Subject: flying unit for our cable cameras

We are a small firm that builds four-winch cable camera rigs to order, each for one broadcaster or stadium. We have winches, ropes and consoles. We need the unit that hangs from the ropes and carries the stabilised camera: about 12 a year.

Four 3 mm ropes come in from the corners, 5 to 60 degrees above level, and swing up to 40 degrees either side of the diagonals. Design for 1,100 N in a rope. A fifth winch pays out a single-mode fibre with an aramid braid and an LC plug, for picture and commands. It brings no power. In flight we accelerate at up to 3 m/s², and the horizon must stay level.

Every customer brings his own 2/3-inch box camera and zoom lens, up to 4.5 kg together. Bodies are up to 85 mm wide and 120 mm high, with 3/8-16 threads in the base, 12 V supply, RS-485 control and 3G-SDI on BNC. The crew must be able to rebalance on the day. Pan has to be endless. Tilt must run from 55 degrees up to 110 down, and roll 50 each way. Pan and tilt must reach 270 degrees a second, roll 180.

The unit must fly for 7 hours at 60 W, weigh no more than 20 kg with camera, and stand no taller than 1.3 m in any camera position. It works in rain, takes 3 g on the head in an emergency stop, and survives a 100 N push by hand.

People are underneath. If one fastener, bond or rope connection lets go, nothing heavier than a screw may fall. The ground stop, or a lost fibre, must cut power to the camera axes without relying on software.

We can pay 45,000 euros a unit, without camera and lens.

---

**1. What the ropes ask**

I expect about 17.8 kg with a 3.8 kg camera, so 18.5 kg with the full 4.5 kg. The worst steady case is one diagonal pair carrying everything at 5 degrees: 18.5 × 9.81 / (2 × sin 5°) = 1,040 N a rope. The 1,100 N in the brief covers that. Climbing there at 3 m/s² would take 1,040 × 12.81 / 9.81 = 1,360 N, so the winch controller must share the load among all four ropes before it accelerates. About 11 kg hangs below the pan bearings, so 3 g on the head is 324 N.

**2. Keeping the mast plumb while the frame jerks**

Bolting the head to the rope frame is simplest, but every tilt of the frame would then use up roll and tilt travel. Instead the frame carries a two-axis pivot, and a mast hangs in it.

With everything below the pivot, the mast would be a pendulum of roughly 0.35 m with a period of 1.2 s. I put the batteries in a disc on top as a counterweight. The swinging 14.9 kg then has its centre only 95 mm under the mast's pins. Its inertia is about 2.0 kg·m² (4.5 kg at 0.45 m, 10.4 kg at 0.33 m), so the period is 2π√(2.0/13.9) = 2.4 s, slow enough for the camera axes to follow.

At 3 m/s² the mast leans atan(3/9.81) = 17 degrees. A damper of 4 N·m·s/rad on each axis gives about 0.4 of critical, and the overshoot then reaches about 22 degrees. The pivot runs 25 degrees each way, onto elastic stops.

The price is that the mast hardly stays upright without its camera: 3.8 kg × 320 mm takes away nearly all of the 14.9 kg × 84 mm that rights it about the beam's pins. The camera is therefore changed with the unit on a stand.

**3. Rope arms that follow the line**

A fixed eye would bend the rope at its splice. Each arm has a swivel (45 degrees each way), a hinge (level to 70 degrees up) and a hinged ring (15 degrees each way).

The rope takes a full turn round a 49 mm drum before its eye reaches a 6 mm pin. At a friction of 0.15, that turn leaves the pin about 430 of the 1,100 N. The fibre's braid is made fast the same way on a fifth arm, which a tie bar keeps parallel to its neighbour.

The links are 7075. The rope link's eye has 5 × 6 mm of metal at its sides in all, so it sees 1,100/30 = 37 MPa.

**4. A frame that stays square**

The frame is one 15 mm plate of 7075 with swivels on a 195 mm square. A rope that pulls 1,100 N at 60 degrees lifts its hinge with 1,100 × sin 60° = 953 N, up to 99.5 mm from the pivot block's nearest screw hole. There an 8 mm plate would see 953 × 99.5 / 80 = 1,185 MPa, and 7075 yields near 500; at 15 mm it is 953 × 99.5 / 281 = 337 MPa. The swivels' forks are 25 mm high to span the plate, with cheeks of 3.75 mm. When one diagonal pair pulls alone, each bar end takes a shear of 1,100/(2√2) = 389 N. With sharp inside corners, the 12 mm bars would see 389 × 90.5 / 360 = 98 MPa in bending. Gussets of 55 mm radius bring that to about 43 MPa.

The 183 × 181 mm opening is smaller than the 258 mm battery tray above it, so the mast cannot drop through if its pins fail.

**5. Pan, then roll, then tilt**

Roll could sit innermost, as a ring round the camera. An 85 × 120 mm body needs a ring of over 145 mm clear, with bearings to match. With roll behind the camera, all three axes use bearings of 47 mm outside diameter.

A curved arm drops from the pan unit to the roll unit 212 mm behind, and a fork reaches forward to the tilt axis. Tilt lies 44 mm ahead of pan, so that the camera balances the roll unit.

**6. Direct drives**

Geared motors would be smaller, but gear play shows at the long end of a zoom. I use frameless torque motors.

- Need: with balance within 2 mm, roll carries about 9 kg, and 3 g asks 9 × 29.4 × 0.002 = 0.53 N·m.
- Torque: roll and tilt give 1.1 N·m rated and 3 peak; pan gives 1.25 and 3.4.
- Speed: pan makes 1.25 N·m at 2.9 A, so 270 degrees a second induces only 0.43 × 4.71 = 2 V of the 25.2 V.
- Bearings: each drive has a back-to-back angular-contact pair. On pan, 324 N × 0.226 m = 73 N·m over an effective 27 mm is 2.7 kN, and with half the side load 2.9 kN on the worse bearing, to be checked against the supplier's static rating.

There are no brakes, because the head is balanced. Roll and tilt end on rubber buffers and then on a metal step.

**7. Aluminium arms, because of the price**

Carbon arms would be lighter, but each needs its own mould and metal ends. The 20 kg limit does not ask for them. The curved arm is a 36 × 2.5 mm tube with one bend, and the fork is a hollow A356 sand casting. At the arm's weakest section, beside its 12 mm cable hole, 3 g in the worst direction gives 324 × 247 / 1,460 = 55 MPa.

**8. Any customer's camera**

The camera slides 12 mm each way on a dovetail. The cradle floor shifts 7 mm each way across, and 2 mm packers set its height over a 16 mm range. Brass weights on two short rods do the fine trim. Lens supports clamp on standard 15 mm rods at 60 mm centres.

**9. Power and picture through an endless joint**

Two packs of 25.2 V and 9 Ah hold 454 Wh. Supply, CAN and video run down inside the mast to a capsule slip ring in the pan shaft. Below it the looms run inside the arms, and video crosses the tilt axis in a coaxial rotary joint.

The stop signal or a dark fibre opens a contact in the fibre converter. That contact switches off the head's supply without a processor in between.

**Making twelve a year**

- Housings, shafts, caps and sleeves: turned, then drilled on the mill. Roll and tilt share housing, shaft and motor.
- Pivot beam and blocks, swivel links, rope rings, trim tab and cradle: milled, which suits their forks, keels and dovetails.
- Frame: cut by water jet, as 15 mm is too thick for clean small holes by laser; the screw holes are drilled and the bush seats reamed.
- Rope links, lids, tray, packers and straps: laser-cut; the bush seats are reamed.
- Fork: sand-cast round one core, with its hub, sockets and trim pad machined.
- Disc shell, blister and clips: nylon powder, with no tooling. Disc cover: one formed sheet.
- Bought: motors, bearings, encoder rings, slip ring, rotary joint, dampers, packs, converter.

**Assembly and service**

1. Build the drive units, then the pivot, frame and rope arms.
2. Bond and bolt mast and collar, and fit the disc.
3. Plug in the slip ring and fix the pan shaft in the mast's hub with four screws.
4. Bond and screw the curved arm to its sleeves, then bolt on the fork. Its trim tab goes on last, from above, so that the heel drops in behind the roll housing's band.
5. Build the cradle whole with both tilt bearings. It holds them in line while the knuckles cure in the fork.
6. Fit the camera, thread the arms' looms, close the caps and balance.

For service, four screws and two plugs release the head from the mast. The packs stay in the disc and charge through a socket underneath.

**Check against the brief**

The wider travel required below is not in the model yet: it still has the present stops, arm, fork and counterweight.

- Ropes, 1,100 N: met by calculation for the frame's net sections from 5 to 60 degrees above level. At 5 degrees there are about 45 MPa in the frame's plane with axial pull, at most some 34 more from the rope's lift (96 N × 99.5 mm / 281 mm³), and under 50 MPa in the links' eyes and forks. At 60 degrees the 337 MPa of section 4 and about 23 in the plate's plane make 360, and 7075 yields near 500. The screw hole's edge sees about twice as much and would yield, so the side bars must grow to 16 mm there, for 953 × 99.5 / 431 = 220 MPa. The same pull at a steep angle also bends the swivels, which is to be tested: a cheek that took all of it would see 953 × 9.5 / 28.1 = 322 MPa.
- Rope angles: met; level to 70 degrees, and 45 either side.
- Level at 3 m/s²: 22 of 25 degrees by calculation when starting from hover with the frame level. Going straight from full acceleration to full braking would just reach the buffers, so your winch controller must take one second over the change, and the mast then leans about 23 degrees; damping to be tested. That leaves 2 degrees for the frame's own lean, drawn at 3.5, so the winches must hold it flatter or the pivot must open further.
- Payload and rebalancing: 4.5 kg is within the rated torque of roll and tilt if balanced to 2 mm; the balance range is to be tested with each camera. The pan offset is fixed; 0.7 kg more than the drawn camera asks 0.7 × 29.4 × 0.044 = 0.9 of pan's 1.25 N·m at 3 g. A body of 86 × 123 mm fits, on 3/8-16 screws; 12 V, RS-485 and 3G-SDI are wired, to be tried with each make.
- Travel: met with the mast plumb; pan endless, tilt 65 up and 125 down, roll 60 each way. Missed at the full 3 m/s², where the mast's lean can take 23 degrees of it and leave 42 up, 102 down or 37 of roll. Before release the stops must open to 80 up, 135 down and 75 of roll, the brief's travel plus the pivot's full 25 degrees, and arm and fork must give the camera room for it, which costs height and counterweight.
- Speed: the voltage allows it; to be tested under load.
- 7 hours at 60 W: 454/60 = 7.6 h with new packs; to be tested. Age or cold need take only 8% to miss it, so 5 Ah cells must replace the 4.5 Ah ones: 504/60 = 8.4 h.
- Mass: 18.5 kg at full payload, an estimate to be weighed. The larger arm and its counterweight may add 1 kg at most, because at 19.5 kg the diagonal pair of section 1 already pulls 1,100 N a rope.
- Height: met with the present arm; 896 mm above the roll axis and at most 270 below, so under 1.17 m. With the room for more tilt, and the counterweight for it, the 1.3 m must be checked again.
- 3 g: arm met by calculation, with some 165 MPa at the cable hole's edge where 6061-T6 yields near 240; fork met too, with 265 × 187 / 2,096 = 24 MPa if one side takes it all, where A356 yields above 80; the mast's stops must still be worked out for (14.9 × 0.095 + 0.7 × 0.33) × 29.4 = 48 N·m at full payload, plus the impact; bearings await the supplier's rating, and the screwed and bonded joints are to be tested.
- 100 N by hand: to be tested.
- Nothing falls: each place where I found a single hold now has a second; to be tested with one fastener out at a time. Three screws lock the roll shaft's nut, and should it still let go, the trim tab's heel catches on the roll housing's band. The roll trim weight hangs on two screws, a second screw runs in a slot of the lens saddle, and a tether ties the fibre's arm to the next rope. The pan nut has catch screws, the four rope arms have tethers, and screws back up the arms' bonded sockets.
- Power cut: provided in the circuit; to be tested.
- Rain: seals, caps and a cloth cover are there; to be tested.
- Price: not costed; quotes must settle it before release. The bent tube, the cast fork and the shared roll and tilt units serve it.

design.py (build123d, millimetres) builds the pieces and their assembly, and ends with product, the parts list, where each made piece names the folder of its shop programs. Its other words: bodies: what moves as one, the first standing still; joins: how the copies of a body hold; joints: a tree, each at 0 in the pose drawn; stops: copies that meet at the end of a range; loops: pins that close a linkage; cables: drawn only; order: each copy with the way it comes from, and how far; show: about six seconds of the product at work; stands: false if it is held, hung or bolted down; mounted: what a wall, door or bench holds; part_of: the larger machine; yearly: how many are made in a year; spec: the ratings, loads, sizes and flows of such a product; drives: what moves each axis; tools: tool points with their payload; harnesses: wires and cables with their ends, holds and runs, cut to length. Part 1 of 4:

FILE: design.py
"""Flying unit of a four-rope stadium camera: rope frame, plumb mast with battery disc, and a three-axis direct-drive head."""
import math
from contextlib import contextmanager
from functools import cache
from types import SimpleNamespace

from build123d import *


# Loads: 1100 N in a rope (5 to 60 degrees above level, emergency stop), 3 g on the head, 100 N by hand at disc, hood or rope ring.

# ---- Axes
HEAD_Z = 176.6  # roll axis above the lowest point
ARM_DROP, ARM_BACK = 226, 212  # from the arm's root on the pan axis to its foot on the roll axis
TILT_AHEAD = 44  # the tilt axis lies ahead of the pan axis, so that the camera balances the roll unit
PIVOT_UP = 345  # mast pivot above the roll axis
ROLL_POSE, TILT_POSE = -18, 13
FRAME_YAW, FRAME_LEAN = 17, 3.5
ROLL_RANGE, TILT_UP, TILT_DOWN, PIVOT_RANGE, SWIVEL_RANGE = 60, 65, 125, 25, 45

# ---- Threads: pitch, clearance hole, head across, key
THREAD = {2.5: (0.45, 2.9, 4.5, 2), 3: (0.5, 3.4, 5.5, 2.5), 4: (0.7, 4.5, 7, 3), 5: (0.8, 5.5, 8.5, 4), 8: (1.25, 9, 13, 6)}
FINE_PITCH = 1
BOND = 0.2  # play of a bonded socket, on the diameter
LEAD = 0.5  # lead-in chamfers
PRESS = 0.02  # holes of pressed m6 dowels are reamed under by this
GASKET_T, GASKET_SEAT, GASKET_LAP = 1, 0.7, 1.8  # foam on the lids: each seats on metal and squeezes its foam on a ledge

# ---- Drive units: z runs from the housing's mouth to its cap, the arm leaves along x
BEARING_D, BEARING_OD, BEARING_B = 30, 47, 9  # ISO 15: 71906 and 6906
LIP_D, SHOULDER_D, CHAMBER_D, SHAFT_BORE = 43, 35, 61, 22
RING_T, BOARD_T, LOW_POST, HIGH_POST = 2, 1.6, 6, 12
POST_R, POST_ANGLES = 27, (60, 180, 300)
NUT_D, NUT_T, NUT_FLATS, NUT_PITCH = 40, 5.5, 37, 1
LOCK_Z, LOCK_HOLES, LOCK_L = 2.7, (0, 120, 240), 4  # brass-tipped screws bear on the thread, and lock the nut wherever its 18 N m leave it
SHIM = 0.2  # under each bearing pair, picked so that the clamp ring nips the outer rings
ENCODER_D, ENCODER_BORE, ENCODER_T, ENCODER_SEAT = 35, 20, 1.6, 0.4
POLE_W, POLE_PAIRS, TRACK_GAP = 1.5, 32, 3.6  # master track of an iC-MU150, with the nonius track inside it
READER_R = POLE_PAIRS * POLE_W / math.pi - TRACK_GAP / 2
CAP_SPIGOT, CAP_T, CAP_DISH, CAP_DISH_D, CAP_ROOM_D, CAP_GROOVE_D, CAP_GROOVE = 4, 2.5, 1, 60, 46, 58.6, (1, 3)
TILT_RIM, TILT_RING, TILT_FIELD, TILT_BEVEL = 3, (46, 39), 2, 1  # the tilt cap's two rings stand this much higher than a plain cap, and guard its fittings
PURGE_PORTS, VENT_THREAD = [(-5, 14), (5, 14)], 5  # two screws close the ports by which the head is purged with dry air; the vent sits in the middle
BAND_D, BAND = 71, (25, 28)  # a raised ring round the roll and tilt housings; on roll it is what the trim tab's heel catches on
DRIVER_D, DRIVER_HOLE, NOTCH_W, NOTCH_R = 60, 15, 9, 22
LEAD_ANGLE, LEAD_HOLE = 130, 4  # way of the motor's leads past the bearings
WAY_W, WAY_FROM, WAY_TO, WAY_FLOOR = 7, -5, 14.5, 24.7  # cable way under the arm
SADDLE_SCREWS = [(y, z) for y in (-7.5, 7.5) for z in (-6, 6)]
SADDLE_FLOOR, SADDLE_THREAD, SADDLE_WAY, LINER_WALL = 3.6, 7.5, (23.6, 8), 0.8
FLANGE_D, FLANGE_R, FLANGE_ANGLES, DOWEL_ANGLE, PILOT_D, PILOT_H = 50, 20.5, range(0, 360, 60), 150, 28, 2
LIP_SEAL_OD, LIP_SEAL_B, MOUTH_D, MOUTH_L = 58, 4, 62, 5  # a ring in the mouth of roll and tilt holds a shaft seal on the flange
STOP_R, TOOTH_W, TOOTH_H, TOOTH_ARC = 27.75, 5, 8, 36  # the ring's tooth runs in a groove of the next link, between two buffers
STOP_W, STOP_DEEP, STOP_CORNER = 6.5, 7.5, 1.6
BUFFER_W, BUFFER_H, BUFFER_ARC, BUFFER_GIVE = 5.5, 5, 15, 5  # a buffer takes 0.56 J in 5 degrees; a harder push ends on the step under it
STOP_PAST = TOOTH_ARC / 2 + 0.5  # tooth and buffer meet half a degree past the controller's range
SHIELD_D, SHIELD_T, SHIELD_SKIRT, SHIELD_GAP = 82, 2, 8, 0.4  # the pan housing's mouth faces the rain
CATCH_D, CATCH_GROOVE, CATCH_ANGLES = 72.6, (2, 6), (30, 150, 270)  # screws in the shield run free in this groove, and catch the head if its nut lets go
NECK_D, NECK_L, NECK_SCREWS, NECK_FLAT, NECK_LOCK = 30, 32, (8, 20), 19.5, 14  # the pan shaft's upper end
NECK_GROOVE_D, NECK_GROOVE = 27.6, (-30.5, -28.5)  # for an O-ring above the slit of its socket
SLIP_D, SLIP_TOP, SLIP_L, SLIP_SEAT_D = 22, -1 - NECK_L, 77, 19
SLIP_BUS, SLIP_VIDEO, SLIP_FLAT = -4.4, 4, 0.4  # its sockets, Nano-Fit 2 x 2 and MMCX, and the seat of its set screw
ROTARY_D, ROTARY_L, ROTARY_FLANGE, ROTARY_T, ROTARY_SCREW_R, ROTARY_NOSE = 12.5, 46, 26, 2, 10, (8, 4, 6)  # video joint in the idler; nose: across, flats, long


def drive_sizes(od, motor, stack, coil, gap_d, bore, flange, lead_r, mouth=0, board=True):
    """Stations along a drive unit, from the sizes of its motor."""
    s = SimpleNamespace(od=od, motor=motor, stack=stack, coil=coil, gap_d=gap_d, bore=bore, flange=flange, lead_r=lead_r, mouth=mouth, driven=board)
    s.stator = flange + 1.5 + coil
    s.floor = s.stator + stack + coil + 2.5
    s.deck = s.floor + 1.5 + 2 * BEARING_B
    s.seat = s.deck - (2 * BEARING_B if board else BEARING_B + 1)
    s.arm = s.deck - 9.5
    s.board = s.deck + RING_T + LOW_POST
    s.cap = (s.board + BOARD_T if board else s.deck + RING_T) + HIGH_POST
    s.rim = s.cap + CAP_SPIGOT - 0.2
    s.end = s.deck + NUT_T - ENCODER_SEAT - 0.2
    return s


PAN = drive_sizes(od=76, motor=70, stack=18, coil=5, gap_d=51, bore=40, flange=2, lead_r=28)
HUB = drive_sizes(od=66, motor=60, stack=25, coil=4.5, gap_d=43, bore=33, flange=4, lead_r=26.5)  # roll and tilt
IDLER = drive_sizes(HUB.od, HUB.motor, HUB.stack, HUB.coil, 0, 0, HUB.flange, 0, mouth=15, board=False)
IDLER_FLANGE_T = 6

ARM_D, ARM_WALL, ARM_BEND = 36, 2.5, 142
ARM_ROOT, ARM_FOOT = 47, 40  # the tube's ends, from the pan and roll axes
ARM_SPIGOT, ARM_SOCKET = 35, 31.8  # both ends are machined after bending
SLEEVE_D, SLEEVE_END, SLEEVE_BORE, SLEEVE_SCREW = 40, 68, 27, 58
BLISTER_ANGLE, BLISTER_DEPTH, BLISTER_SCREWS, DRAW_HOLE = 17, 28.5, (-18, 18), 12

FORK_HALF, FORK_BEND, FORK_END = 112, 70, 46
FORK_BACK = ARM_BACK + TILT_AHEAD - HUB.arm - 1
FORK_HUB_L, FORK_FLOOR, FORK_ROOM_D = 33, 9, 57
FORK_SPINE = FORK_BACK - FORK_HUB_L / 2
FORK_ROWS = [(0, 28, 42, 3.5), (0.2, 28, 42, 3.5), (0.5, 31, 44, 3.5), (0.75, 35, 51, 3.5), (1, 38, 58, 7)]  # share of the way, wide, high, wall
TONGUE_W, TONGUE_H, TONGUE_L, TONGUE_WALL, KNUCKLE_TIP = 30, 50, 18, 3, 18
PAD_TOP, PAD_L, PAD_W, PAD_SCREWS = 36, 22, 12, (-5, 5)
TRIM_BACK, TRIM_D, TRIM_H, TAB_T = 35, 17, 22, 3
WEIGHT_SCREWS, TAB_END, HEEL_AT, HEEL_H = (-3.5, 3.5), 42, BAND[1] + FORK_HUB_L / 2 + 1.7, 2.2  # the heel stands 0.7 behind the roll housing's band

# ---- Cradle: x along the lens, the origin on the tilt axis
CAMERA_X, CAMERA_Y, CAMERA_Z = -6, 15, 14  # the camera is set off against the weight of tilt motor, rods and trim weights
CAMERA_BACK, CAMERA_FRONT, CAMERA_W, CAMERA_BASE, CAMERA_TOP = -122, 8, 86, -61, 62
CAMERA_SCREWS, TOP_X, TOP_SCREWS = (-88, -38), -28, (-7, 7)
SOCKET_DEEP, CAMERA_SCREW_L, RAIL_SCREW_L = 5.5, 8, 9.5  # ISO 1222: the screws stand out 4.5
CASE_FACE = FORK_HALF - HUB.arm - 1
CASE_BACK, CASE_BROW, CASE_TOP, CASE_R = -124, 8, 68, 42
CASE_DEPTH, CASE_WALL, CASE_BOSS, CASE_RIM, CASE_SILL, CASE_POST = 16, 2, 3, 3, 11, 3
CASE_PAD, CASE_PAD_X = 4, -36  # the wall is thicker behind the stop groove
LID_T, LID_SCREWS = 1, [(-118, -38), (-114, 58), (-55, 62), (2, 62), (38, -10), (-55, -38)]
SENSOR_AT, SENSOR_W, SENSOR_H, BOARD_INSET = (-79, 19), 70, 64, 4
PANEL_AT, PANEL, PANEL_DEEP = (-78, 41), (52, 22, 3.5), 0.5
GLAND_BACK_X, GLAND_FRONT_Z, GLAND_LEVEL = -99, -24, 7.5
TILT_STOPS, ROLL_STOPS = (-TILT_UP - STOP_PAST, TILT_DOWN + STOP_PAST), (180 - ROLL_RANGE - STOP_PAST, 180 + ROLL_RANGE + STOP_PAST)  # faces of the buffers
FLOOR_X, FLOOR_TOP, FLOOR_T = (-70, 25), -63, 12
SIDE_TRAVEL = 7  # balance across: the floor slides on its screws, guided by two dowels
PACKER, PACKERS_OVER, PACKERS_UNDER = (64, 10, 2), 3, 5  # balance in height, 16 in all: packers go from over the floor to under it
SILL_Z = FLOOR_TOP + CAMERA_Z + PACKERS_OVER * PACKER[2]
SIDE_Y, SIDE_T, SIDE_R, SIDE_BACK, SIDE_GROOVE, GROOVE_ANGLE = 66, 8, 35, -45, (8, 4.5), 150
SILL_SCREWS, SILL_DOWEL, SILL_DEEP, SINK_D, SINK = (-37, -11, 15), 2, 8, 8, 4.5
DOVE_W, DOVE_H, DOVE_ANGLE, DOVE_PLAY = 56, 6, 60, 0.1
SLIDE_L, SLIDE_TRAVEL, LOCK_X, CATCH, CATCH_DEEP = 126, 12, -20, (-44, 12), 3
SLIDE_MIDDLE = sum(CAMERA_SCREWS) / 2  # the plate fits either way round
SLIDE_X = SLIDE_MIDDLE - SLIDE_L / 2, SLIDE_MIDDLE + SLIDE_L / 2
SLIDE_LEAD, RAMP_ANGLE = 2, 30
PLUNGER_PIN, PLUNGER_TRAVEL, PLUNGER_THREAD, PLUNGER_HEX = 4, 4, 15, 5
ROD_D, ROD_WALL, ROD_PITCH, ROD_Z, ROD_X = 15, 1, 60, -85, (-130, 216)  # 15 mm lightweight rod standard
CLAMP_T, CLAMP_HALF, CLAMP_JAW, CLAMP_LOW, CLAMP_BRIDGE, CLAMP_BOLT, CLAMP_SLIT, CLAMP_SCREW = 12, 42, 19, -18, -4.5, -12.5, 2, 12
CLAMP_TOP = FLOOR_TOP - FLOOR_T - ROD_Z
FLOOR_CLAMPS, STAY_CLAMP, LENS_CLAMP = (-62, 17), 114, 189 + CAMERA_X
SUPPORT_T, SUPPORT_BOLT, SUPPORT_DROP = 5, (CLAMP_TOP + CLAMP_BRIDGE) / 2, 6  # the lens saddle drops clear while the camera is slid
SUPPORT_KEEP = 18  # a second screw, this far beside the bolt, keeps the saddle if the bolt lets go
STAY_ROOT, STAY_L, STAY_W, STAY_T = (36, -37), 155, 12, 5
STAY_RING, STAY_OFF, STAY_SPACER, STAY_SPARE = 2, 4, 25, 8  # rings go from one side of the stay to the other as the floor is slid across
LENS_D, LENS_FRONT, HOOD_BACK, HOOD_NECK, HOOD_FRONT, HOOD_W, HOOD_H = 95, 184, 168, 102, 222, 120, 110
HOOD_LUG, TERMINAL_T, TERMINAL_L = (194, 64, 0), 1.5, 18  # for the safety wires
COVER_T, COVER_PITCH, CUFF_R, FOLD_W = 1.2, 4, HOOD_NECK / 2 + 0.3, 5.5
COVER_ROWS = [(12, 38, 44, -48), (36, 41, 40, -59), (52, 45, 41, -66), (76, 50, 43, -63), (92, 51, 50, -63), (104, 50, 46, -64), (124, 50, 46, -68),
              (140, 51, 50, -66), (156, 52, 52, -58), (HOOD_BACK, CUFF_R, CUFF_R, -CUFF_R), (HOOD_BACK + 8, CUFF_R, CUFF_R, -CUFF_R)]  # inside: x, half width, top, bottom
COVER_FOLDS = [((100, 22), (156, 34), 6), ((104, 12), (140, -14), 6), ((146, 16), (154, -40), 4), ((118, -28), (130, -56), 5), ((56, -16), (92, 2), 5),
               ((66, -33), (108, -16), 4), ((54, -46), (106, -48), 4), ((90, 42), (76, 16), 5), ((34, 4), (60, 28), 5), ((22, -22), (44, -30), 3)]  # from, to, height
LENS_PLUG_X, SPOUT_D, SPOUT_LOW = 88, 15, -70  # a spout of the cover hangs round the lens's plug
TOP_FOOT, TOP_LEG, TOP_H, TOP_EYE = (40, 18, 5), 7, 19, 8
TRIM_ROD_D, TRIM_ROD_L, TRIM_HEAD, TRIM_PLAY, WEIGHT_D, WEIGHT_L, KNOB_L = 10, 80, (14, 6), 0.06, 20, 12, 6
HANGER_W, HANGER_T, HANGER_EYE, HANGER_Z = 31, 8, 18, -23  # under the lens clamp, from the level of the rods
TOP_TRIM, LENS_TRIM = (-71, [(-64, 0), (2, 0)]), (122, [(150, 130), (164, 180)])  # where each trim rod starts, and place and turn of its weights

# ---- Frame and rope arms
PLATE_T, PLATE_LOW, CORNER, BAR_W, SIDE_BAR_W, LUG_D, STRUT_W, STRUT_FOOT = 15, -4, 97.5, 14, 12, 16, 7, 22  # low: the plate's underside, from the mast's pivot
GUSSET_R = 55  # the opening's round corners keep the frame square when one diagonal pair of ropes pulls alone
GIMBAL_H, GIMBAL_OUT, GIMBAL_IN = 16, (90, 33), (29, 20.05)  # the pivot ring is a beam from one side bar to the other
BEAM_TAPER, BEAM_END, BEAM_WINDOW, BEAM_SLOT, BEAM_SLOT_AT = 62, 27, (24, 38, 6), (18, 10), (43, 22)
SWING_Z, KEEL_T, KEEL_R = -11, 9, 8  # the beam's pins stand in a keel under each end
SWING_PAD, SWING_PAD_AT = (KEEL_T, 14, 3), 16  # the keels' flanks land on these
BLOCK_NOSE, BLOCK_BACK, BLOCK_W, BLOCK_SHELF, BLOCK_BOLT = GIMBAL_OUT[0] + 1.05, 104, 60, 5, 24
PIN_D, PIN_L, PIN_FLATS, PIN_DRIVE, PIN_CROSS, CROSS_SLANT, BUSH_OD = 8, 31, 5.94, 7.5, 4.5, 60, 10  # each pivot pin is cross-pinned in the inner member
PIVOT_D, PIVOT_FLAT, PIVOT_BORE, PIVOT_TOP, SPIGOT_L, SLIT_W, SLIT_L = 40, 19, 18, 22, 45, 2, 26
PIVOT_LOW = ARM_DROP + PAN.arm + 1 - PIVOT_UP
PIN_ROOTS = GIMBAL_OUT[0] - KEEL_T, PIVOT_BORE / 2 + 1  # in the ring, along x, and in the hub, along y
DAMPER_D, DAMPER_L, DAMPER_FOOT, DAMPER_EAR, DAMPER_FLATS = 22, 20, 2.5, 16, 6.04  # 4 N m s/rad on each axis, 0.4 of critical
BUMP_D, BUMP_AT, BUMP_SEAT, BUMP_STUD = 15, 34, 25, 6  # buffers meet the mast this far from the pivot, and give 4 degrees
POST_W, POST_BACK, POST_HEEL, POST_CROWN, POST_BOLT, POST_THREAD = 24, 54, 8, 4, (45, 7), 10.5
LINK_L, LINK_W, LINK_H, LINK_PIN, LINK_BORE = 26, 12, 25, 6, 8
LUG_GAP, LUG_THROAT, HINGE_THROAT = PLATE_T + 2.5, 9.5, 7  # the swivel link's two forks; the first takes the plate as rolled, with two bush flanges
SHANK_L, SHANK_W, HINGE_T, HINGE_EYE = 42, 7, 6, 13
SPRING_GAP, SPRING_FREE = 0.6, 0.85  # a disc spring each side of a hinge eye: 280 N, 0.35 N m of friction
HINGE_GAP, RISE_RANGE = HINGE_T + 2 * SPRING_GAP, 70
HOOP_RANGE, HOOP_STOP, HOOP_STOP_D = 15, (9, 0), 3  # a pin across the ring's fork runs in a notch of the rope link
HOOP_D, HOOP_HOLE, HOOP_TAIL, DRUM_D, ROPE_D = 56, 44, 13, 49, 3
HOOP_AT, ANCHOR = (53, (DRUM_D + ROPE_D) / 2), (22, 2)  # from the ring's hinge: the rope leaves the drum in line with it
ROPE_OUT, SPLICE_AT, SPLICE_L = 480, 75, 36
# swivel on the frame, heading and rise of each arm: four ropes, then the fibre
BLOCKS = {"far right": ((CORNER, CORNER), 28, 24), "far left": ((-CORNER, CORNER), 140, 10), "near left": ((-CORNER, -CORNER), 222, 29),
          "near right": ((CORNER, -CORNER), 306, 35), "fibre": ((58, 145), 28, 21)}
TIE_AT, TIE_W, TIE_T, TIE_PIN, TIE_THREAD = 14.5, 5, 2.5, 3, 6  # the fibre and the far right rope go to one corner of the stadium: a bar keeps their arms parallel

# ---- Mast and disc: heights above the pivot
MAST_D, MAST_WALL, CLIP_Z = 30, 2.5, 275
COLLAR_D, COLLAR_Z, COLLAR_SOCKET, COLLAR_BORE, COLLAR_BOLT, COLLAR_SCREW_R = 60, 352, 45, 42, 24, 25.5
MAST_L, MAST_BOLT = COLLAR_Z + COLLAR_SOCKET - PIVOT_TOP, 34
FIBRE_R, FIBRE_D = 18.5, 3
COUPLER_R, COUPLER_D, COUPLER_IN, COUPLER_OUT, FIBRE_WAY = 22.5, 12, 12, 10, 64  # the fibre plugs in under the collar
DISC_Z, DISC_D, DISC_SIDE, DISC_H, DISC_EDGE, DISC_DRAFT, DISC_WALL = 482, 286, 57, 69, 12, 3, 1.8
SHELL_DEEP, SHELL_RIM, SHELL_WALL, RIM_SCREW_Z, RIM_ANGLES = 30, 20, 2, 6, range(5, 360, 60)  # underside
TRAY_UP, TRAY_D, TRAY_T, TRAY_SCREW_R, TRAY_ANGLES = 2, 258, 2.5, 116, (25, 90, 155, 205, 270, 335)
COLLAR_L = DISC_Z + TRAY_UP - COLLAR_Z
PACK, PACK_Y, STRAP_X, STRAP_W, STRAP_T, STRAP_FOOT = (158, 76, 48), 66, (-34, 34), 14, 1.5, 14  # a pack holds two rows of seven 21700 cells
STRAP_SCREW, CLINCH_HOLE = PACK[1] / 2 + 9.5, 5.4
PACK_PAD, PACK_LIFT = (130, 8, 3), 2  # the straps press each pack onto two foam strips
POWER_AT, POWER_W, POWER_H, SWITCH_X, SWITCH_Z, SWITCH_PIVOT = 91, 66, 54, 46, -27, 3.5
CHARGE_AT = (35, 30)
LINK_BOX, LINK_BOX_X, LINK_BOX_SCREWS = (52, 50, 42), -98, (-16, 16)  # fibre converter
LINK_PORTS = {"bus": (-14, 14, 15, 5.9), "fibre": (0, 31, 6.2, 9.2), "video": (13, 16, 14.2, 14.2)}  # y, z, wide, high

# ---- Electrics
VOLTS, MOTOR_AMPS = 25.2, 2.9
PEG_D, PEGS = 1.7, {"1x3": (7.18, 5), "1x4": (7.18, 7.5), "2x2": (9.68, 2.5)}  # Nano-Fit headers by their pins: pegs ahead of pin 1, and apart
DRIVER_HEADERS = {"J1": (2, 23.5, -31, "2x2"), "J2": (0.8, -21.3, 30, "2x2"), "J3": (-21.7, -16, 90, "1x3")}  # x, y, heading, pins
SENSOR_HEADERS = {"J1": (-22, 1, 180, "2x2"), "J2": (SENSOR_AT[0] - GLAND_BACK_X + 3.75, -21.5, -90, "1x4")}

UP, DOWN = (Align.CENTER, Align.CENTER, Align.MIN), (Align.CENTER, Align.CENTER, Align.MAX)


# ---- Shared features
def polar(r, *angles):
    return [(r * math.cos(math.radians(a)), r * math.sin(math.radians(a))) for a in angles]


def at(points, z):
    return [Pos(x, y, z) for x, y in points]


def under(points, z):
    return [Pos(x, y, z) * Rot(180, 0, 0) for x, y in points]


def facing(point, way):
    return Plane(point, z_dir=way).location


def corners(w, h):
    return [(i * (w / 2 - BOARD_INSET), j * (h / 2 - BOARD_INSET)) for i in (-1, 1) for j in (-1, 1)]


def steps(*rows):
    """A turned contour as (radius, z), from rows of (diameter, from, to) with optional chamfers at both ends (negative in a bore)."""
    points = []
    for d, z0, z1, *edge in rows:
        a, b = edge or (0, 0)
        points += [(d / 2 - a, z0), (d / 2, z0 + abs(a)), (d / 2, z1 - abs(b)), (d / 2 - b, z1)]
    return list(dict.fromkeys(points))


def turned(outside, inside):
    with BuildSketch(Plane.XZ) as section:
        Polygon(*outside, *inside[::-1], align=None)
    revolve(section.sketch, Axis.Z)


def bore(places, d, depth):
    with Locations(*places):
        Cylinder(d / 2, depth, align=DOWN, mode=Mode.SUBTRACT)


def clear(places, m, depth):
    bore(places, THREAD[m][1], depth)


def tapped(places, m, depth):
    """Blind threads, with the tap drill's run-out under them."""
    bore(places, m, depth)
    bore(places, m - THREAD[m][0], depth + 1.6 * THREAD[m][0])


def inside_corners(outline):
    """The vertices of a sketch that have metal round more than half of them."""
    face, probes = outline.face(), polar(0.5, *range(5, 360, 10))
    return [v for v in outline.vertices() if sum(face.is_inside((v.X + x, v.Y + y)) for x, y in probes) > len(probes) / 2 + 1]


def sector(wide, start, end):
    """A stretch of the stops' circle, with rounded corners."""
    with BuildSketch() as arc:
        with BuildLine():
            inner, outer = (CenterArc((0, 0), STOP_R + i * wide / 2, start, end - start) for i in (-1, 1))
            for t in (0, 1):
                Line(inner @ t, outer @ t)
        make_face()
        fillet(arc.vertices(), STOP_CORNER)
    return arc.sketch


POSTS, FLANGE_HOLES, DOWEL = polar(POST_R, *POST_ANGLES), polar(FLANGE_R, *FLANGE_ANGLES), polar(FLANGE_R, DOWEL_ANGLE)


# ---- Drive units
def housing_contour(s):
    pocket = [(s.motor + 0.05, 0, s.stator + s.stack, -LEAD, 0), (s.motor - 2, s.stator + s.stack, s.floor)] if s.driven else [(s.motor, s.mouth, s.floor, -LEAD, 0)]
    skin, seat = [(s.od, s.mouth, s.rim, 1, LEAD)], s.seat - SHIM * s.driven
    if s is PAN:
        skin = [(s.od, 0, CATCH_GROOVE[0], LEAD, 0), (CATCH_D, *CATCH_GROOVE), (s.od, CATCH_GROOVE[1], s.rim, 0, LEAD)]
    if s is HUB:
        skin = [(s.od, 0, BAND[0], 1, 0), (BAND_D, *BAND, 1, 0.3), (s.od, BAND[1], s.rim, 0, LEAD)]
        pocket[0:1] = [(MOUTH_D, 0, MOUTH_L, -0.3, 0), (s.motor + 0.05, MOUTH_L, s.stator + s.stack, -0.3, 0)]
    return steps(*skin), steps(*pocket, (LIP_D, s.floor, seat), (BEARING_OD, seat, s.deck, 0, -LEAD), (CHAMBER_D, s.deck, s.rim, 0, -LEAD))


def mouth_screws(d):
    return [facing((0, i * d / 2, MOUTH_L / 2), (0, i, 0)) for i in (-1, 1)]


def housing(s):
    with BuildPart() as part:
        turned(*housing_contour(s))
        tapped(at(POSTS, s.deck), 2.5, 6)
        tapped([facing((s.od / 2, y, s.arm + z), (1, 0, 0)) for y, z in SADDLE_SCREWS], 4, SADDLE_THREAD)
        with BuildSketch(Plane.YZ.offset(WAY_FLOOR)):
            with Locations((0, s.arm + (WAY_FROM + WAY_TO) / 2)):
                SlotOverall(WAY_TO - WAY_FROM, WAY_W, rotation=90)
        extrude(amount=s.od / 2, mode=Mode.SUBTRACT)
        if s.driven:
            bore(at(polar(s.lead_r, LEAD_ANGLE), s.deck), LEAD_HOLE, s.deck - s.floor)
        if s is HUB:
            bore(mouth_screws(s.od), 2.6, 3)
    return part.part


SEAL_RING = (steps((MOUTH_D - 0.05, -TOOTH_H, MOUTH_L, 0, 0.3)),
             steps((2 * STOP_R - TOOTH_W, -TOOTH_H, MOUTH_L - LIP_SEAL_B), (LIP_SEAL_OD, MOUTH_L - LIP_SEAL_B, MOUTH_L, 0, -LEAD)))


def make_seal_ring():
    tooth = sector(TOOTH_W, 180 - TOOTH_ARC / 2, 180 + TOOTH_ARC / 2)
    with BuildPart() as part:
        turned(*SEAL_RING)
        split(bisect_by=Plane.XY)
        extrude(tooth, TOOTH_H, dir=(0, 0, -1))
        bore(mouth_screws(MOUTH_D), 2.5, 2.5)
    return part.part


def stop_grooves(start, end):
    """The tooth's groove and the longer, shallower seat of the buffers, as (outline, depth)."""
    return [(sector(STOP_W, start - more, end + more), deep) for more, deep in ((BUFFER_GIVE, STOP_DEEP), (BUFFER_ARC, BUFFER_H))]


def buffer_places(start, end):
    return [Rot(0, 0, a) * Pos(0, 0, -BUFFER_H) for a in (start - BUFFER_ARC, end)]


def make_stop_buffer():
    outline = sector(BUFFER_W, 0, BUFFER_ARC)
    with BuildPart() as part:
        extrude(outline, BUFFER_H, dir=(0, 0, 1))
    return part.part


PAN_SHIELD = steps((SHIELD_D, -1 - SHIELD_T, SHIELD_SKIRT, 1.5, 0.3)), steps((PIVOT_D + BOND, -1 - SHIELD_T, -1), (PAN.od + 2 * SHIELD_GAP, -1, SHIELD_SKIRT))
CATCH_SCREWS = [Rot(0, 0, a) * facing((SHIELD_D / 2, 0, sum(CATCH_GROOVE) / 2), (1, 0, 0)) for a in CATCH_ANGLES]


def make_pan_shield():
    with BuildPart() as part:
        turned(*PAN_SHIELD)
        bore(CATCH_SCREWS, 3, 4)
    return part.part


def make_pan_housing():
    return housing(PAN)


def make_hub_housing():
    return housing(HUB)


def make_idler_housing():
    return housing(IDLER)


def shaft_contour(s):
    rotor = s.stator - 2
    tail = [(BEARING_D + 0.01, s.seat, s.deck - 2), (BEARING_D - 1.6, s.deck - 2, s.deck), (BEARING_D, s.deck, s.end, 0, 0.7)]
    if s is PAN:
        top, past = -1 - NECK_L, rotor + s.stack + 5
        neck = [(NECK_D - 0.03, top, NECK_GROOVE[0], 1, 0), (NECK_GROOVE_D, *NECK_GROOVE), (NECK_D - 0.03, NECK_GROOVE[1], -1)]
        return (steps(*neck, (s.motor - 1, -1, s.flange, LEAD, 0), (s.bore + 3, s.flange, rotor), (s.bore - 0.03, rotor, past, 0, LEAD), (SHOULDER_D, past, s.seat), *tail),
                steps((SLIP_D + 0.05, top, SLIP_TOP + SLIP_L, -LEAD, 0), (SLIP_SEAT_D, SLIP_TOP + SLIP_L, s.end)))
    return (steps((PILOT_D - 0.03, -1 - PILOT_H, -1, LEAD, 0), (FLANGE_D, -1, s.flange, LEAD, 1), (s.bore + 3, s.flange, rotor), (s.bore - 0.03, rotor, s.seat, 0, 0.3), *tail),
            steps((SHAFT_BORE, -1 - PILOT_H, s.end, -1, -1)))


def shaft_flange(depth, z=-1):
    bore(under(FLANGE_HOLES, z), 4, depth)
    bore(under(DOWEL, z), 3 - PRESS, depth)


NECK_HOLES = [facing((0, i * NECK_D / 2, -1 - z), (0, i, 0)) for i in (-1, 1) for z in NECK_SCREWS]
SLIP_LOCK = facing((NECK_D / 2, 0, -1 - NECK_LOCK), (1, 0, 0))


def shaft(s):
    with BuildPart() as part:
        turned(*shaft_contour(s))
        if s is PAN:
            bore(NECK_HOLES, 5, 6)
            bore([SLIP_LOCK], 3, 6)
        else:
            shaft_flange(s.flange + 1)
    return part.part


def make_pan_shaft():
    return shaft(PAN)


def make_hub_shaft():
    return shaft(HUB)


IDLER_FACE = IDLER.mouth - 1
IDLER_SHAFT = (steps((PILOT_D - 0.03, IDLER_FACE - PILOT_H, IDLER_FACE, LEAD, 0), (IDLER.motor - 1, IDLER_FACE, IDLER_FACE + IDLER_FLANGE_T, LEAD, 0),
                     (SHOULDER_D - 1, IDLER_FACE + IDLER_FLANGE_T, IDLER.seat + 0.5), (BEARING_D + 0.01, IDLER.seat + 0.5, IDLER.deck - 0.5, 0, LEAD)),
               steps((ROTARY_D + 0.5, IDLER_FACE - PILOT_H, IDLER_FACE + IDLER_FLANGE_T), (SHAFT_BORE, IDLER_FACE + IDLER_FLANGE_T, IDLER.deck - 0.5, 0, -1)))
ROTARY_SEAT = Pos(0, 0, IDLER_FACE - PILOT_H) * Rot(0, 0, 180 - GROOVE_ANGLE)
ROTARY_SCREWS = polar(ROTARY_SCREW_R, 90, 270)


def make_idler_shaft():
    with BuildPart() as part:
        turned(*IDLER_SHAFT)
        shaft_flange(IDLER_FLANGE_T, IDLER_FACE)
        tapped(ROTARY_SEAT * under(ROTARY_SCREWS, 0), 2.5, 5)
    return part.part


NUT_LOCKS = [Rot(0, 0, a) * facing((NUT_D / 2, 0, LOCK_Z), (1, 0, 0)) for a in LOCK_HOLES]


def nut_contour(hole):
    """The recess on top centres the encoder ring."""
    seat = NUT_T - ENCODER_SEAT
    return steps((SHOULDER_D, 0, 0.5), (NUT_D, 0.5, NUT_T, 0, 0.3)), steps((hole, 0, seat), (ENCODER_D + 0.05, seat, NUT_T))


def make_shaft_nut():
    with BuildPart() as part:
        turned(*nut_contour(BEARING_D))
        Box(NUT_D + 2, NUT_FLATS, 3 * NUT_T, mode=Mode.INTERSECT)
        bore(NUT_LOCKS, 3, 7)
    return part.part


def notched_disc(hole, screw):
    """Outline of clamp ring and driver board: notches pass the loom and the motor's leads."""
    with BuildSketch() as disc:
        Circle(DRIVER_D / 2)
        Circle(hole / 2, mode=Mode.SUBTRACT)
        for angle in (0, LEAD_ANGLE):
            with Locations(*polar(DRIVER_D / 2, angle)):
                RectangleRounded(DRIVER_D - 2 * max(NOTCH_R, hole / 2 + 2.5), NOTCH_W, 2, rotation=angle, mode=Mode.SUBTRACT)
        with Locations(*POSTS):
            Circle(screw / 2, mode=Mode.SUBTRACT)
    return disc.sketch


def make_clamp_ring():
    with BuildPart() as part:
        extrude(notched_disc(LIP_D, THREAD[2.5][1]), RING_T)
    return part.part


def make_idler_plate():
    """Holds the video joint's nose still."""
    across, flats, _ = ROTARY_NOSE
    with BuildPart() as part:
        extrude(notched_disc(flats / 2, THREAD[2.5][1]), RING_T)
        with BuildSketch():
            RectangleRounded(across + 2, flats + 0.1, 1)
        extrude(amount=RING_T, mode=Mode.SUBTRACT)
    return part.part


def peg_holes(headers):
    for x, y, heading, pins in headers.values():
        ahead, apart = PEGS[pins]
        bore([Pos(x, y, BOARD_T) * Rot(0, 0, heading) * Pos(ahead, -v) for v in (0, apart)], PEG_D, BOARD_T)


def make_driver_board():
    with BuildPart() as part:
        extrude(notched_disc(DRIVER_HOLE, 2.7), BOARD_T)
        peg_holes(DRIVER_HEADERS)
    return part.part


def cap_contour(s, rim=0):
    spigot, top = CHAMBER_D - 0.1, CAP_SPIGOT + CAP_T + rim
    return (steps((spigot, 0, CAP_GROOVE[0], 0.3, 0), (CAP_GROOVE_D, *CAP_GROOVE), (spigot, CAP_GROOVE[1], CAP_SPIGOT), (s.od, CAP_SPIGOT, top, 0, 1.2)),
            [(CAP_ROOM_D / 2, 0), (CAP_ROOM_D / 2, CAP_SPIGOT), (0, CAP_SPIGOT), (0, top)])


def cap(s):
    with BuildPart() as part:
        turned(*cap_contour(s))
        bore([Pos(0, 0, CAP_SPIGOT + CAP_T)], CAP_DISH_D, CAP_DISH)
        clear(under(POSTS, 0), 2.5, 10)
    return part.part


def make_pan_cap():
    return cap(PAN)


def make_hub_cap():
    return cap(HUB)


TILT_TOP = CAP_SPIGOT + CAP_T + TILT_RIM
TILT_FACE = TILT_TOP - TILT_FIELD


def make_tilt_cap():
    with BuildPart() as part:
        turned(*cap_contour(HUB, TILT_RIM))
        with BuildSketch(Plane.XY.offset(TILT_TOP)):  # the screws lie between the rings
            Circle(CAP_DISH_D / 2)
            Circle(TILT_RING[0] / 2, mode=Mode.SUBTRACT)
        extrude(amount=-TILT_RIM - CAP_DISH, mode=Mode.SUBTRACT)
        bore([Pos(0, 0, TILT_TOP)], TILT_RING[1], TILT_FIELD)
        chamfer(part.edges().group_by(Axis.Z)[-1].sort_by(SortBy.RADIUS)[:3], TILT_BEVEL)
        clear(under(POSTS, 0), 2.5, TILT_TOP)
        bore([Pos(0, 0, TILT_TOP)], 8, TILT_TOP)
        bore(at(PURGE_PORTS, TILT_TOP), 2.5, TILT_TOP)
    return part.part


# ---- Arms: sleeves and knuckles run along z from their housing's axis, which lies along x
def saddle(s):
    """The seat on a housing, with its four screw holes and the cable way."""
    floor = s.od / 2 + SADDLE_FLOOR
    Cylinder(s.od / 2, 60, rotation=(0, 90, 0), mode=Mode.SUBTRACT)
    clear([Pos(x, y, floor) for y, x in SADDLE_SCREWS], 4, 10)
    with BuildSketch(Plane.XY.offset(floor)) as way:
        SlotOverall(*SADDLE_WAY)
    extrude(way.sketch, -10, mode=Mode.SUBTRACT)


def make_saddle_grommet():
    """Lines the cable way"""
    with BuildPart() as part:
        with BuildSketch():
            SlotOverall(*(size - BOND for size in SADDLE_WAY))
            offset(amount=-LINER_WALL, mode=Mode.SUBTRACT)
        extrude(amount=SADDLE_FLOOR + 0.5)
        fillet(part.edges().filter_by(Plane.XY), 0.3)
    return part.part


def sleeve_contour(s):
    floor, low = s.od / 2 + SADDLE_FLOOR, s.od / 2 - 6
    core = [(0, low), (0, floor)]
    if s is PAN:
        return steps((SLEEVE_D, low, SLEEVE_END, 0, LEAD)), core + steps((SLEEVE_BORE, floor, ARM_ROOT), (ARM_SPIGOT + BOND, ARM_ROOT, SLEEVE_END, 0, -LEAD))
    return steps((ARM_D, low, ARM_FOOT), (ARM_SOCKET - BOND, ARM_FOOT, SLEEVE_END, 0, LEAD)), core + steps((SLEEVE_BORE, floor, SLEEVE_END, 0, -LEAD))


def sleeve(s):
    with BuildPart() as part:
        turned(*sleeve_contour(s))
        saddle(s)
        bore([facing((0, SLEEVE_D / 2, SLEEVE_SCREW), (0, 1, 0))], THREAD[4][1] if s is PAN else 4, SLEEVE_D)
    return part.part


def make_pan_sleeve():
    return sleeve(PAN)


def make_roll_sleeve():
    return sleeve(HUB)


BEND_CENTRE = Pos(ARM_BEND - ARM_BACK, 0, ARM_DROP - ARM_BEND)


def along_arm(angle):
    """A place on the bend's centre line, z pointing away from the bend's centre."""
    return BEND_CENTRE * Rot(0, -angle, 0) * Pos(0, 0, ARM_BEND)


BLISTER = along_arm(BLISTER_ANGLE)


def arm_screws(foot, d):
    """Two screws back up each bonded socket."""
    x, z = (-ARM_BACK, SLEEVE_SCREW) if foot else (-SLEEVE_SCREW, ARM_DROP)
    return [facing((x, i * d / 2, z), (0, i, 0)) for i in (-1, 1)]


def make_curved_arm():
    with BuildPart() as part:
        with BuildLine(Plane.XZ):
            FilletPolyline((-ARM_ROOT, ARM_DROP), (-ARM_BACK, ARM_DROP), (-ARM_BACK, ARM_FOOT), radius=ARM_BEND)
        with BuildSketch(Plane((-ARM_ROOT, 0, ARM_DROP), x_dir=(0, 0, 1), z_dir=(1, 0, 0))):
            Circle(ARM_D / 2)
            Circle(ARM_D / 2 - ARM_WALL, mode=Mode.SUBTRACT)
        sweep()
        with BuildSketch(Plane((-ARM_ROOT, 0, ARM_DROP), z_dir=(-1, 0, 0))):
            Circle(SLEEVE_D / 2)
            Circle(ARM_SPIGOT / 2, mode=Mode.SUBTRACT)
        extrude(amount=SLEEVE_END + LEAD - ARM_ROOT, mode=Mode.SUBTRACT)
        bore(under([(-ARM_BACK, 0)], ARM_FOOT), ARM_SOCKET, SLEEVE_END + LEAD - ARM_FOOT)
        bore(arm_screws(False, ARM_D), 4, 2 * ARM_WALL)
        clear(arm_screws(True, ARM_D), 4, 2 * ARM_WALL)
        bore([BLISTER], DRAW_HOLE, ARM_D)  # the loom is drawn in here
        bore([BLISTER * Pos(x, 0, 0) for x in BLISTER_SCREWS], 2.5, ARM_D)
    return part.part


def make_arm_blister():
    with BuildPart() as part:
        for z, long, wide in ((-BLISTER_DEPTH, 54, 12), (-BLISTER_DEPTH + 5, 70, 22), (-12, 82, 28)):
            with BuildSketch(Plane.XY.offset(z)):
                SlotOverall(long, wide)
        loft()
        with Locations((0, 0, -ARM_BEND)):
            Torus(ARM_BEND, ARM_D / 2, rotation=(90, 0, 0), mode=Mode.SUBTRACT)
        bore([Pos()], DRAW_HOLE, BLISTER_DEPTH - 3)
        clear([Pos(x, 0, 0) for x in BLISTER_SCREWS], 2.5, 40)
    return part.part


FORK_RUNS = (FORK_HALF - FORK_BEND, FORK_BEND * math.pi / 2, FORK_SPINE - FORK_BEND - FORK_END)


def along_fork(share):
    """The section plane at a share of the way from the hub to an end; negative toward the tilt unit."""
    side, run = math.copysign(1, share), abs(share) * sum(FORK_RUNS)
    turn = min(max(run - FORK_RUNS[0], 0), FORK_RUNS[1]) / FORK_BEND
    x = -FORK_SPINE + FORK_BEND * (1 - math.cos(turn)) + max(run - sum(FORK_RUNS[:2]), 0)
    y = min(run, FORK_RUNS[0]) + FORK_BEND * math.sin(turn)
    return Plane((x, side * y, 0), x_dir=(0, 0, 1), z_dir=(side * math.sin(turn), math.cos(turn), 0))


def fork_row(share):
    a, b = next(pair for pair in zip(FORK_ROWS, FORK_ROWS[1:]) if pair[1][0] >= abs(share))
    return [u + (v - u) * (abs(share) - a[0]) / (b[0] - a[0]) for u, v in zip(a[1:], b[1:])]


@cache
def fork_loft(hollow):
    """The fork's skin, or the room inside it."""
    with BuildPart() as part:
        for k in range(-12, 13):
            wide, high, wall = fork_row(k / 12)
            with BuildSketch(along_fork(k / 12)):
                Ellipse(high / 2 - wall * hollow, wide / 2 - wall * hollow)
        loft()
    return part.part


FORK_FACE = Plane((-FORK_BACK, 0, 0), x_dir=(0, 0, 1), z_dir=(-1, 0, 0))  # on the roll shaft's flange
LID_POSTS = polar(FLANGE_R, 30, 210)
TONGUE_SCREW = FORK_END + TONGUE_L / 2
FORK_SCREWS = [facing((-TONGUE_SCREW, i * FORK_HALF, j * FORK_ROWS[-1][2] / 2), (0, 0, j)) for i in (-1, 1) for j in (-1, 1)]


def fork_body():
    """The fork before it is hollowed: arms, hub and the trim weight's pad."""
    skin = fork_loft(False)
    with BuildPart() as body:
        add(skin)
        with Locations(FORK_FACE):
            Cylinder(HUB.od / 2, FORK_HUB_L, align=DOWN)
        fillet(body.edges(Select.NEW).filter_by(GeomType.BSPLINE), 2)
        with BuildSketch(Plane((-FORK_SPINE, 0, PAD_TOP))):
            SlotOverall(PAD_L, PAD_W)
        extrude(amount=-6, taper=-8)
        fillet(body.edges(Select.NEW).filter_by(lambda e: e.distance_to((-FORK_SPINE, 0, PAD_TOP)) < PAD_L / 2), 2)
    return body.part


def make_fork():
    face, body, room, grooves = FORK_FACE.location, fork_body(), fork_loft(True), stop_grooves(*ROLL_STOPS)
    with BuildPart() as part:
        add(body)
        add(room, mode=Mode.SUBTRACT)
        with Locations(face):
            Cylinder(HUB.od / 2 - 1, FORK_FLOOR, align=DOWN)
        bore([face * Pos(0, 0, -FORK_FLOOR)], FORK_ROOM_D, FORK_HUB_L)
        with BuildSketch(along_fork(-1).offset(0), along_fork(1).offset(-TONGUE_L)):
            Ellipse(TONGUE_H / 2, TONGUE_W / 2)
        extrude(amount=TONGUE_L, mode=Mode.SUBTRACT)
        bore([face], PILOT_D, FORK_FLOOR)
        clear([face * p for p in at(FLANGE_HOLES, 0)], 4, FORK_FLOOR)
        bore([face * p for p in at(DOWEL, 0)], 3.02, FORK_FLOOR)
        bore([face * p for p in at(LID_POSTS, 0)], 2.5, FORK_FLOOR)
        for groove, deep in grooves:
            extrude(FORK_FACE * groove, deep, dir=(1, 0, 0), mode=Mode.SUBTRACT)
        bore([face * Pos(0, 0, GASKET_SEAT - FORK_HUB_L)], FORK_ROOM_D + 2 * GASKET_LAP, GASKET_SEAT)
        bore([Pos(x - FORK_SPINE, 0, PAD_TOP) for x in PAD_SCREWS], 3, 10)
        clear(FORK_SCREWS, 4, TONGUE_H / 2)
    return part.part


def make_fork_lid():
    with BuildPart() as part:
        Cylinder(HUB.od / 2 - 1, LID_T, align=UP)
        clear(under(LID_POSTS, 0), 2.5, LID_T)
    return part.part


def make_fork_gasket():
    with BuildPart() as part:
        Cylinder(FORK_ROOM_D / 2 + GASKET_LAP - BOND, GASKET_T, align=UP)
        bore(under(LID_POSTS, 0), 6.5, GASKET_T)
    return part.part


def make_fork_knuckle():
    _, wide, high, _ = FORK_ROWS[-1]
    with BuildPart() as part:
        with BuildSketch(Plane.XY.offset(KNUCKLE_TIP)):
            Ellipse(wide / 2, high / 2)
        extrude(amount=FORK_END - KNUCKLE_TIP)
        with BuildSketch(Plane.XY.offset(FORK_END)):
            Ellipse((TONGUE_W - BOND) / 2, (TONGUE_H - BOND) / 2)
        extrude(amount=TONGUE_L - 0.5)
        with BuildSketch(Plane.XY.offset(HUB.od / 2 + SADDLE_FLOOR)):
            Ellipse(TONGUE_W / 2 - TONGUE_WALL, TONGUE_H / 2 - TONGUE_WALL)
        extrude(amount=FORK_END, mode=Mode.SUBTRACT)
        saddle(HUB)
        bore([facing((0, high / 2, TONGUE_SCREW), (0, 1, 0))], 4, high)
    return part.part


def make_trim_tab():
    """Its heel runs free behind the roll housing's band, and catches the fork if the shaft's nut lets go."""
    with BuildPart() as part:
        with BuildSketch(Plane.XY.offset(-HEEL_H)):
            with Locations(((PAD_SCREWS[1] - TAB_END) / 2, 0)):
                SlotCenterToCenter(PAD_SCREWS[1] + TAB_END, PAD_W + 2)
        extrude(amount=HEEL_H + TAB_T)
        with Locations((-HEEL_AT, 0, 0)):
            Box(2 * TAB_END, 2 * PAD_W, HEEL_H, align=(Align.MIN, Align.CENTER, Align.MAX), mode=Mode.SUBTRACT)
        clear([Pos(x, 0, TAB_T) for x in PAD_SCREWS], 3, TAB_T)
        clear([Pos(x - TRIM_BACK, 0, TAB_T) for x in WEIGHT_SCREWS], 3, TAB_T)
    return part.part


ROLL_WEIGHT = [(TRIM_D / 2, 0), (TRIM_D / 2, TRIM_H - 12), (TRIM_D / 2 - 2, TRIM_H - 2), (TRIM_D / 2 - 4, TRIM_H)], [(0, 0), (0, TRIM_H)]
TILT_WEIGHT = steps((WEIGHT_D, -WEIGHT_L / 2, WEIGHT_L / 2, 1.5, 1.5)), steps((TRIM_ROD_D, -WEIGHT_L / 2, WEIGHT_L / 2, -LEAD, -LEAD))
WEIGHT_KNOB = facing((WEIGHT_D / 2, 0, 0), (1, 0, 0))
TRIM_ROD = steps((TRIM_HEAD[0], -TRIM_HEAD[1], 0, 1.5, 0), (TRIM_ROD_D - TRIM_PLAY, 0, TRIM_ROD_L, 0, LEAD)), [(0, -TRIM_HEAD[1]), (0, TRIM_ROD_L)]


def make_roll_weight():
    with BuildPart() as part:
        turned(*ROLL_WEIGHT)
        tapped(under([(x, 0) for x in WEIGHT_SCREWS], 0), 3, 8)
    return part.part


def make_tilt_weight():
    with BuildPart() as part:
        turned(*TILT_WEIGHT)
        bore([WEIGHT_KNOB], 3, WEIGHT_D / 2)
    return part.part


def make_trim_rod():
    """Its head and a knob in its tip keep the weights from sliding off."""
    with BuildPart() as part:
        turned(*TRIM_ROD)
        tapped([Pos(0, 0, TRIM_ROD_L)], 3, KNOB_L + 1)
    return part.part


# ---- Cradle: case, lid and side are drawn flat, x along the lens and y up
CASE_H = CASE_DEPTH + CASE_WALL
CASE_DOWEL = polar(FLANGE_R, 180 + DOWEL_ANGLE)
SIDE_DOWEL = polar(FLANGE_R, 180 - DOWEL_ANGLE)
SENSOR_POSTS = [(SENSOR_AT[0] + x, SENSOR_AT[1] + y) for x, y in corners(SENSOR_W, SENSOR_H)]
GLANDS = [facing((GLAND_BACK_X, SILL_Z, GLAND_LEVEL), (0, -1, 0)), facing((CASE_R, GLAND_FRONT_Z, GLAND_LEVEL), (1, 0, 0))]


def on_sill(z, *xs):
    return [facing((x, SILL_Z, z), (0, -1, 0)) for x in xs]


def sill_holes(z):
    tapped(on_sill(z, *SILL_SCREWS), 4, SILL_DEEP)
    bore(on_sill(z, SILL_DOWEL), 4, SILL_DEEP)


def case_outline(inset=0, sill=0):
    with BuildSketch() as outline:
        back, top, brow, r, low = CASE_BACK + inset, CASE_TOP - inset, CASE_BROW - inset, CASE_R - 3 * inset, SILL_Z + sill
        neck = (brow, math.sqrt(r * r - brow * brow))
        with BuildLine():
            Polyline(neck, (brow, top), (back, top), (back, low), (r, low), (r, 0))
            RadiusArc((r, 0), neck, -r)
        make_face()
        for corner, radius in (((back, top), 16 - 3 * inset), ((brow, top), 6), (neck, 7), ((back, low), 6), ((r, low), 6)):
            fillet(outline.vertices().sort_by_distance((*corner, 0))[0], radius)
    return outline.sketch


def case_room(grow=0):
    inside = case_outline(CASE_RIM, CASE_SILL)
    with BuildSketch() as room:
        add(inside)
        for (x, y), (dx, dy) in zip(LID_SCREWS[1:4], ((-10, 10), (0, 10), (10, 10))):  # lugs for the lid's upper screws
            with Locations((x + dx, y + dy)):
                RectangleRounded(8 + 2 * abs(dx), 8 + 2 * dy, 3.9, mode=Mode.SUBTRACT)
        walls = (CASE_BACK + CASE_RIM, CASE_BROW - CASE_RIM)
        fillet([v for v in room.vertices() if v.Y > CASE_TOP - CASE_RIM - 0.01 or v.Y > 45 and min(abs(v.X - x) for x in walls) < 0.01], 2.6)
        if grow:
            offset(amount=grow)
    return room.sketch


def make_case_gasket():
    outline = case_room(GASKET_LAP - BOND)
    with BuildPart() as part:
        extrude(outline, GASKET_T, dir=(0, 0, 1))
    return part.part

def make_sensor_case():
    outline, room, ledge, top = case_outline(), case_room(), case_room(GASKET_LAP), CASE_H + CASE_BOSS
    grooves = stop_grooves(*TILT_STOPS)
    with BuildPart() as part:
        extrude(outline, CASE_H, dir=(0, 0, 1))
        with Locations((0, 0, CASE_H)):
            Cylinder(CASE_R, CASE_BOSS, align=UP)
        extrude(room, CASE_DEPTH - CASE_PAD, dir=(0, 0, 1), mode=Mode.SUBTRACT)
        with BuildSketch() as bay:
            add(room)
            split(bisect_by=Plane.YZ.offset(CASE_PAD_X), keep=Keep.BOTTOM)
            fillet(bay.vertices().group_by(Axis.X)[-1], 3.2)
        extrude(amount=CASE_DEPTH, dir=(0, 0, 1), mode=Mode.SUBTRACT)
        extrude(ledge, GASKET_SEAT, dir=(0, 0, 1), mode=Mode.SUBTRACT)
        with Locations(*at(SENSOR_POSTS, CASE_DEPTH)):
            Cylinder(3, CASE_POST, align=DOWN)
        with BuildSketch(Plane((*PANEL_AT, CASE_H))):
            RectangleRounded(*PANEL)
        extrude(amount=-PANEL_DEEP, mode=Mode.SUBTRACT)
        bore(at(SENSOR_POSTS, CASE_H), 2.5, CASE_WALL + CASE_POST)
        bore([Pos(0, 0, top)], PILOT_D, 10)
        clear(at(FLANGE_HOLES, top), 4, 10)
        bore(at(CASE_DOWEL, top), 3.02, 10)
        for groove, deep in grooves:
            extrude(Pos(0, 0, top) * groove, deep, dir=(0, 0, -1), mode=Mode.SUBTRACT)
        tapped(under(LID_SCREWS, 0), 2.5, 7)
        tapped(at([STAY_ROOT], CASE_H), 4, 9)
        sill_holes(CASE_H / 2)
        bore(GLANDS, 8, CASE_SILL + 1)
    return part.part


def make_case_lid():
    outline = case_outline()
    with BuildPart() as part:
        extrude(outline, LID_T, dir=(0, 0, 1))
        clear(under(LID_SCREWS, 0), 2.5, LID_T)
    return part.part


def plain_board(w, h, headers):
    with BuildPart() as part:
        with BuildSketch():
            RectangleRounded(w, h, 3)
        extrude(amount=BOARD_T)
        bore(under(corners(w, h), 0), 2.7, BOARD_T)
        peg_holes(headers)
    return part.part


def make_stabiliser_board():
    return plain_board(SENSOR_W, SENSOR_H, SENSOR_HEADERS)


def make_power_board():
    return plain_board(POWER_W, POWER_H, {})


SIDE_CROWN = facing((0, SIDE_R, SIDE_T / 2), (0, 1, 0))


def make_cradle_side():
    """Its top faces the camera; the video cable lies in the groove."""
    with BuildPart() as part:
        with BuildSketch():
            with BuildLine():
                back, crown, front = polar(SIDE_R, 171, 90, -9)
                Polyline(back, (SIDE_BACK, SILL_Z), (FLOOR_X[1], SILL_Z), front)
                ThreePointArc(front, crown, back)
            make_face()
        extrude(amount=SIDE_T, dir=(0, 0, 1))
        bore([Pos(0, 0, SIDE_T)], PILOT_D, SIDE_T)
        clear(at(FLANGE_HOLES, SIDE_T), 4, SIDE_T)
        bore(at(FLANGE_HOLES, SIDE_T), SINK_D, SINK)
        bore(at(SIDE_DOWEL, SIDE_T), 3.02, SIDE_T)
        with Locations(Rot(0, 0, GROOVE_ANGLE) * Pos(SIDE_R, 0, SIDE_T)):
            Box(2 * SIDE_R, *SIDE_GROOVE, align=DOWN, mode=Mode.SUBTRACT)
        sill_holes(SIDE_T / 2)
        tapped([SIDE_CROWN], 4, 10)
    return part.part


# Floor and slide plate have their origin under the optical axis
SILLS = (CASE_BOSS + CASE_H / 2 - CASE_FACE - CAMERA_Y, SIDE_Y + SIDE_T / 2 - CAMERA_Y)
FLOOR_Y = (SILLS[0] - SIDE_TRAVEL - 5, SILLS[1] + SIDE_TRAVEL + 5)
FLOOR_SCREWS, FLOOR_DOWELS = [(x, y) for x in SILL_SCREWS for y in SILLS], [(SILL_DOWEL, y) for y in SILLS]
GUIDE_W = 4.05
CATCHES = [CATCH, (2 * SLIDE_MIDDLE - CATCH[0], -CATCH[1])]
CLAMP_SCREWS = [(x, y) for x in FLOOR_CLAMPS for y in (-CLAMP_SCREW, CLAMP_SCREW)]
DOVE_IN = DOVE_H / math.tan(math.radians(DOVE_ANGLE))
SLIDE_T = CAMERA_BASE - FLOOR_TOP + DOVE_H
SLIDE_LAND = 0.6
RAMP_RUN, RAMP_DEEP = 1 / math.tan(math.radians(RAMP_ANGLE)), CATCH_DEEP + 1
RAMPS, DOVE_THROAT = [(x + out, y) for x, out, (_, y) in zip(SLIDE_X, (-0.3, 0.3), CATCHES)], FLOOR_X[1] - SLIDE_LEAD * RAMP_RUN


def make_cradle_floor():
    with BuildPart() as part:
        with BuildSketch():
            with Locations((sum(FLOOR_X) / 2, sum(FLOOR_Y) / 2)):
                RectangleRounded(FLOOR_X[1] - FLOOR_X[0], FLOOR_Y[1] - FLOOR_Y[0], 4)
        extrude(amount=FLOOR_T)
        with BuildSketch(Plane.YZ):
            with Locations((0, FLOOR_T - DOVE_H / 2)):
                Trapezoid(DOVE_W, DOVE_H, DOVE_ANGLE)
        extrude(amount=100, both=True, mode=Mode.SUBTRACT)
        for i in (-1, 1):  # the mouth leads the plate in
            with BuildSketch(Plane((DOVE_THROAT, i * DOVE_W / 2, FLOOR_T - DOVE_H), x_dir=(-i, RAMP_RUN, 0), z_dir=(RAMP_RUN, i, 0))):
                with Locations((-i * DOVE_W / 4, DOVE_H / 2)):
                    Trapezoid(DOVE_W / 2, DOVE_H, DOVE_ANGLE)
            extrude(amount=10, both=True, mode=Mode.SUBTRACT)
        with BuildSketch():
            for spots, wide in ((FLOOR_SCREWS, THREAD[4][1]), (FLOOR_DOWELS, GUIDE_W)):
                with Locations(*spots):
                    SlotCenterToCenter(2 * SIDE_TRAVEL, wide, rotation=90)
        extrude(amount=FLOOR_T, mode=Mode.SUBTRACT)
        bore(under(CLAMP_SCREWS, 0), 4, FLOOR_T - DOVE_H)
        bore(under([(LOCK_X, 0)], 0), 5, FLOOR_T - DOVE_H)
        bore(under([CATCH], 0), 8, FLOOR_T - DOVE_H)
    return part.part


def make_packer():
    with BuildPart() as part:
        with BuildSketch():
            with Locations((SILL_SCREWS[1], 0)):
                RectangleRounded(*PACKER[:2], 2)
        extrude(amount=PACKER[2])
        clear(under([(x, 0) for x in (*SILL_SCREWS, SILL_DOWEL)], 0), 4, PACKER[2])
    return part.part
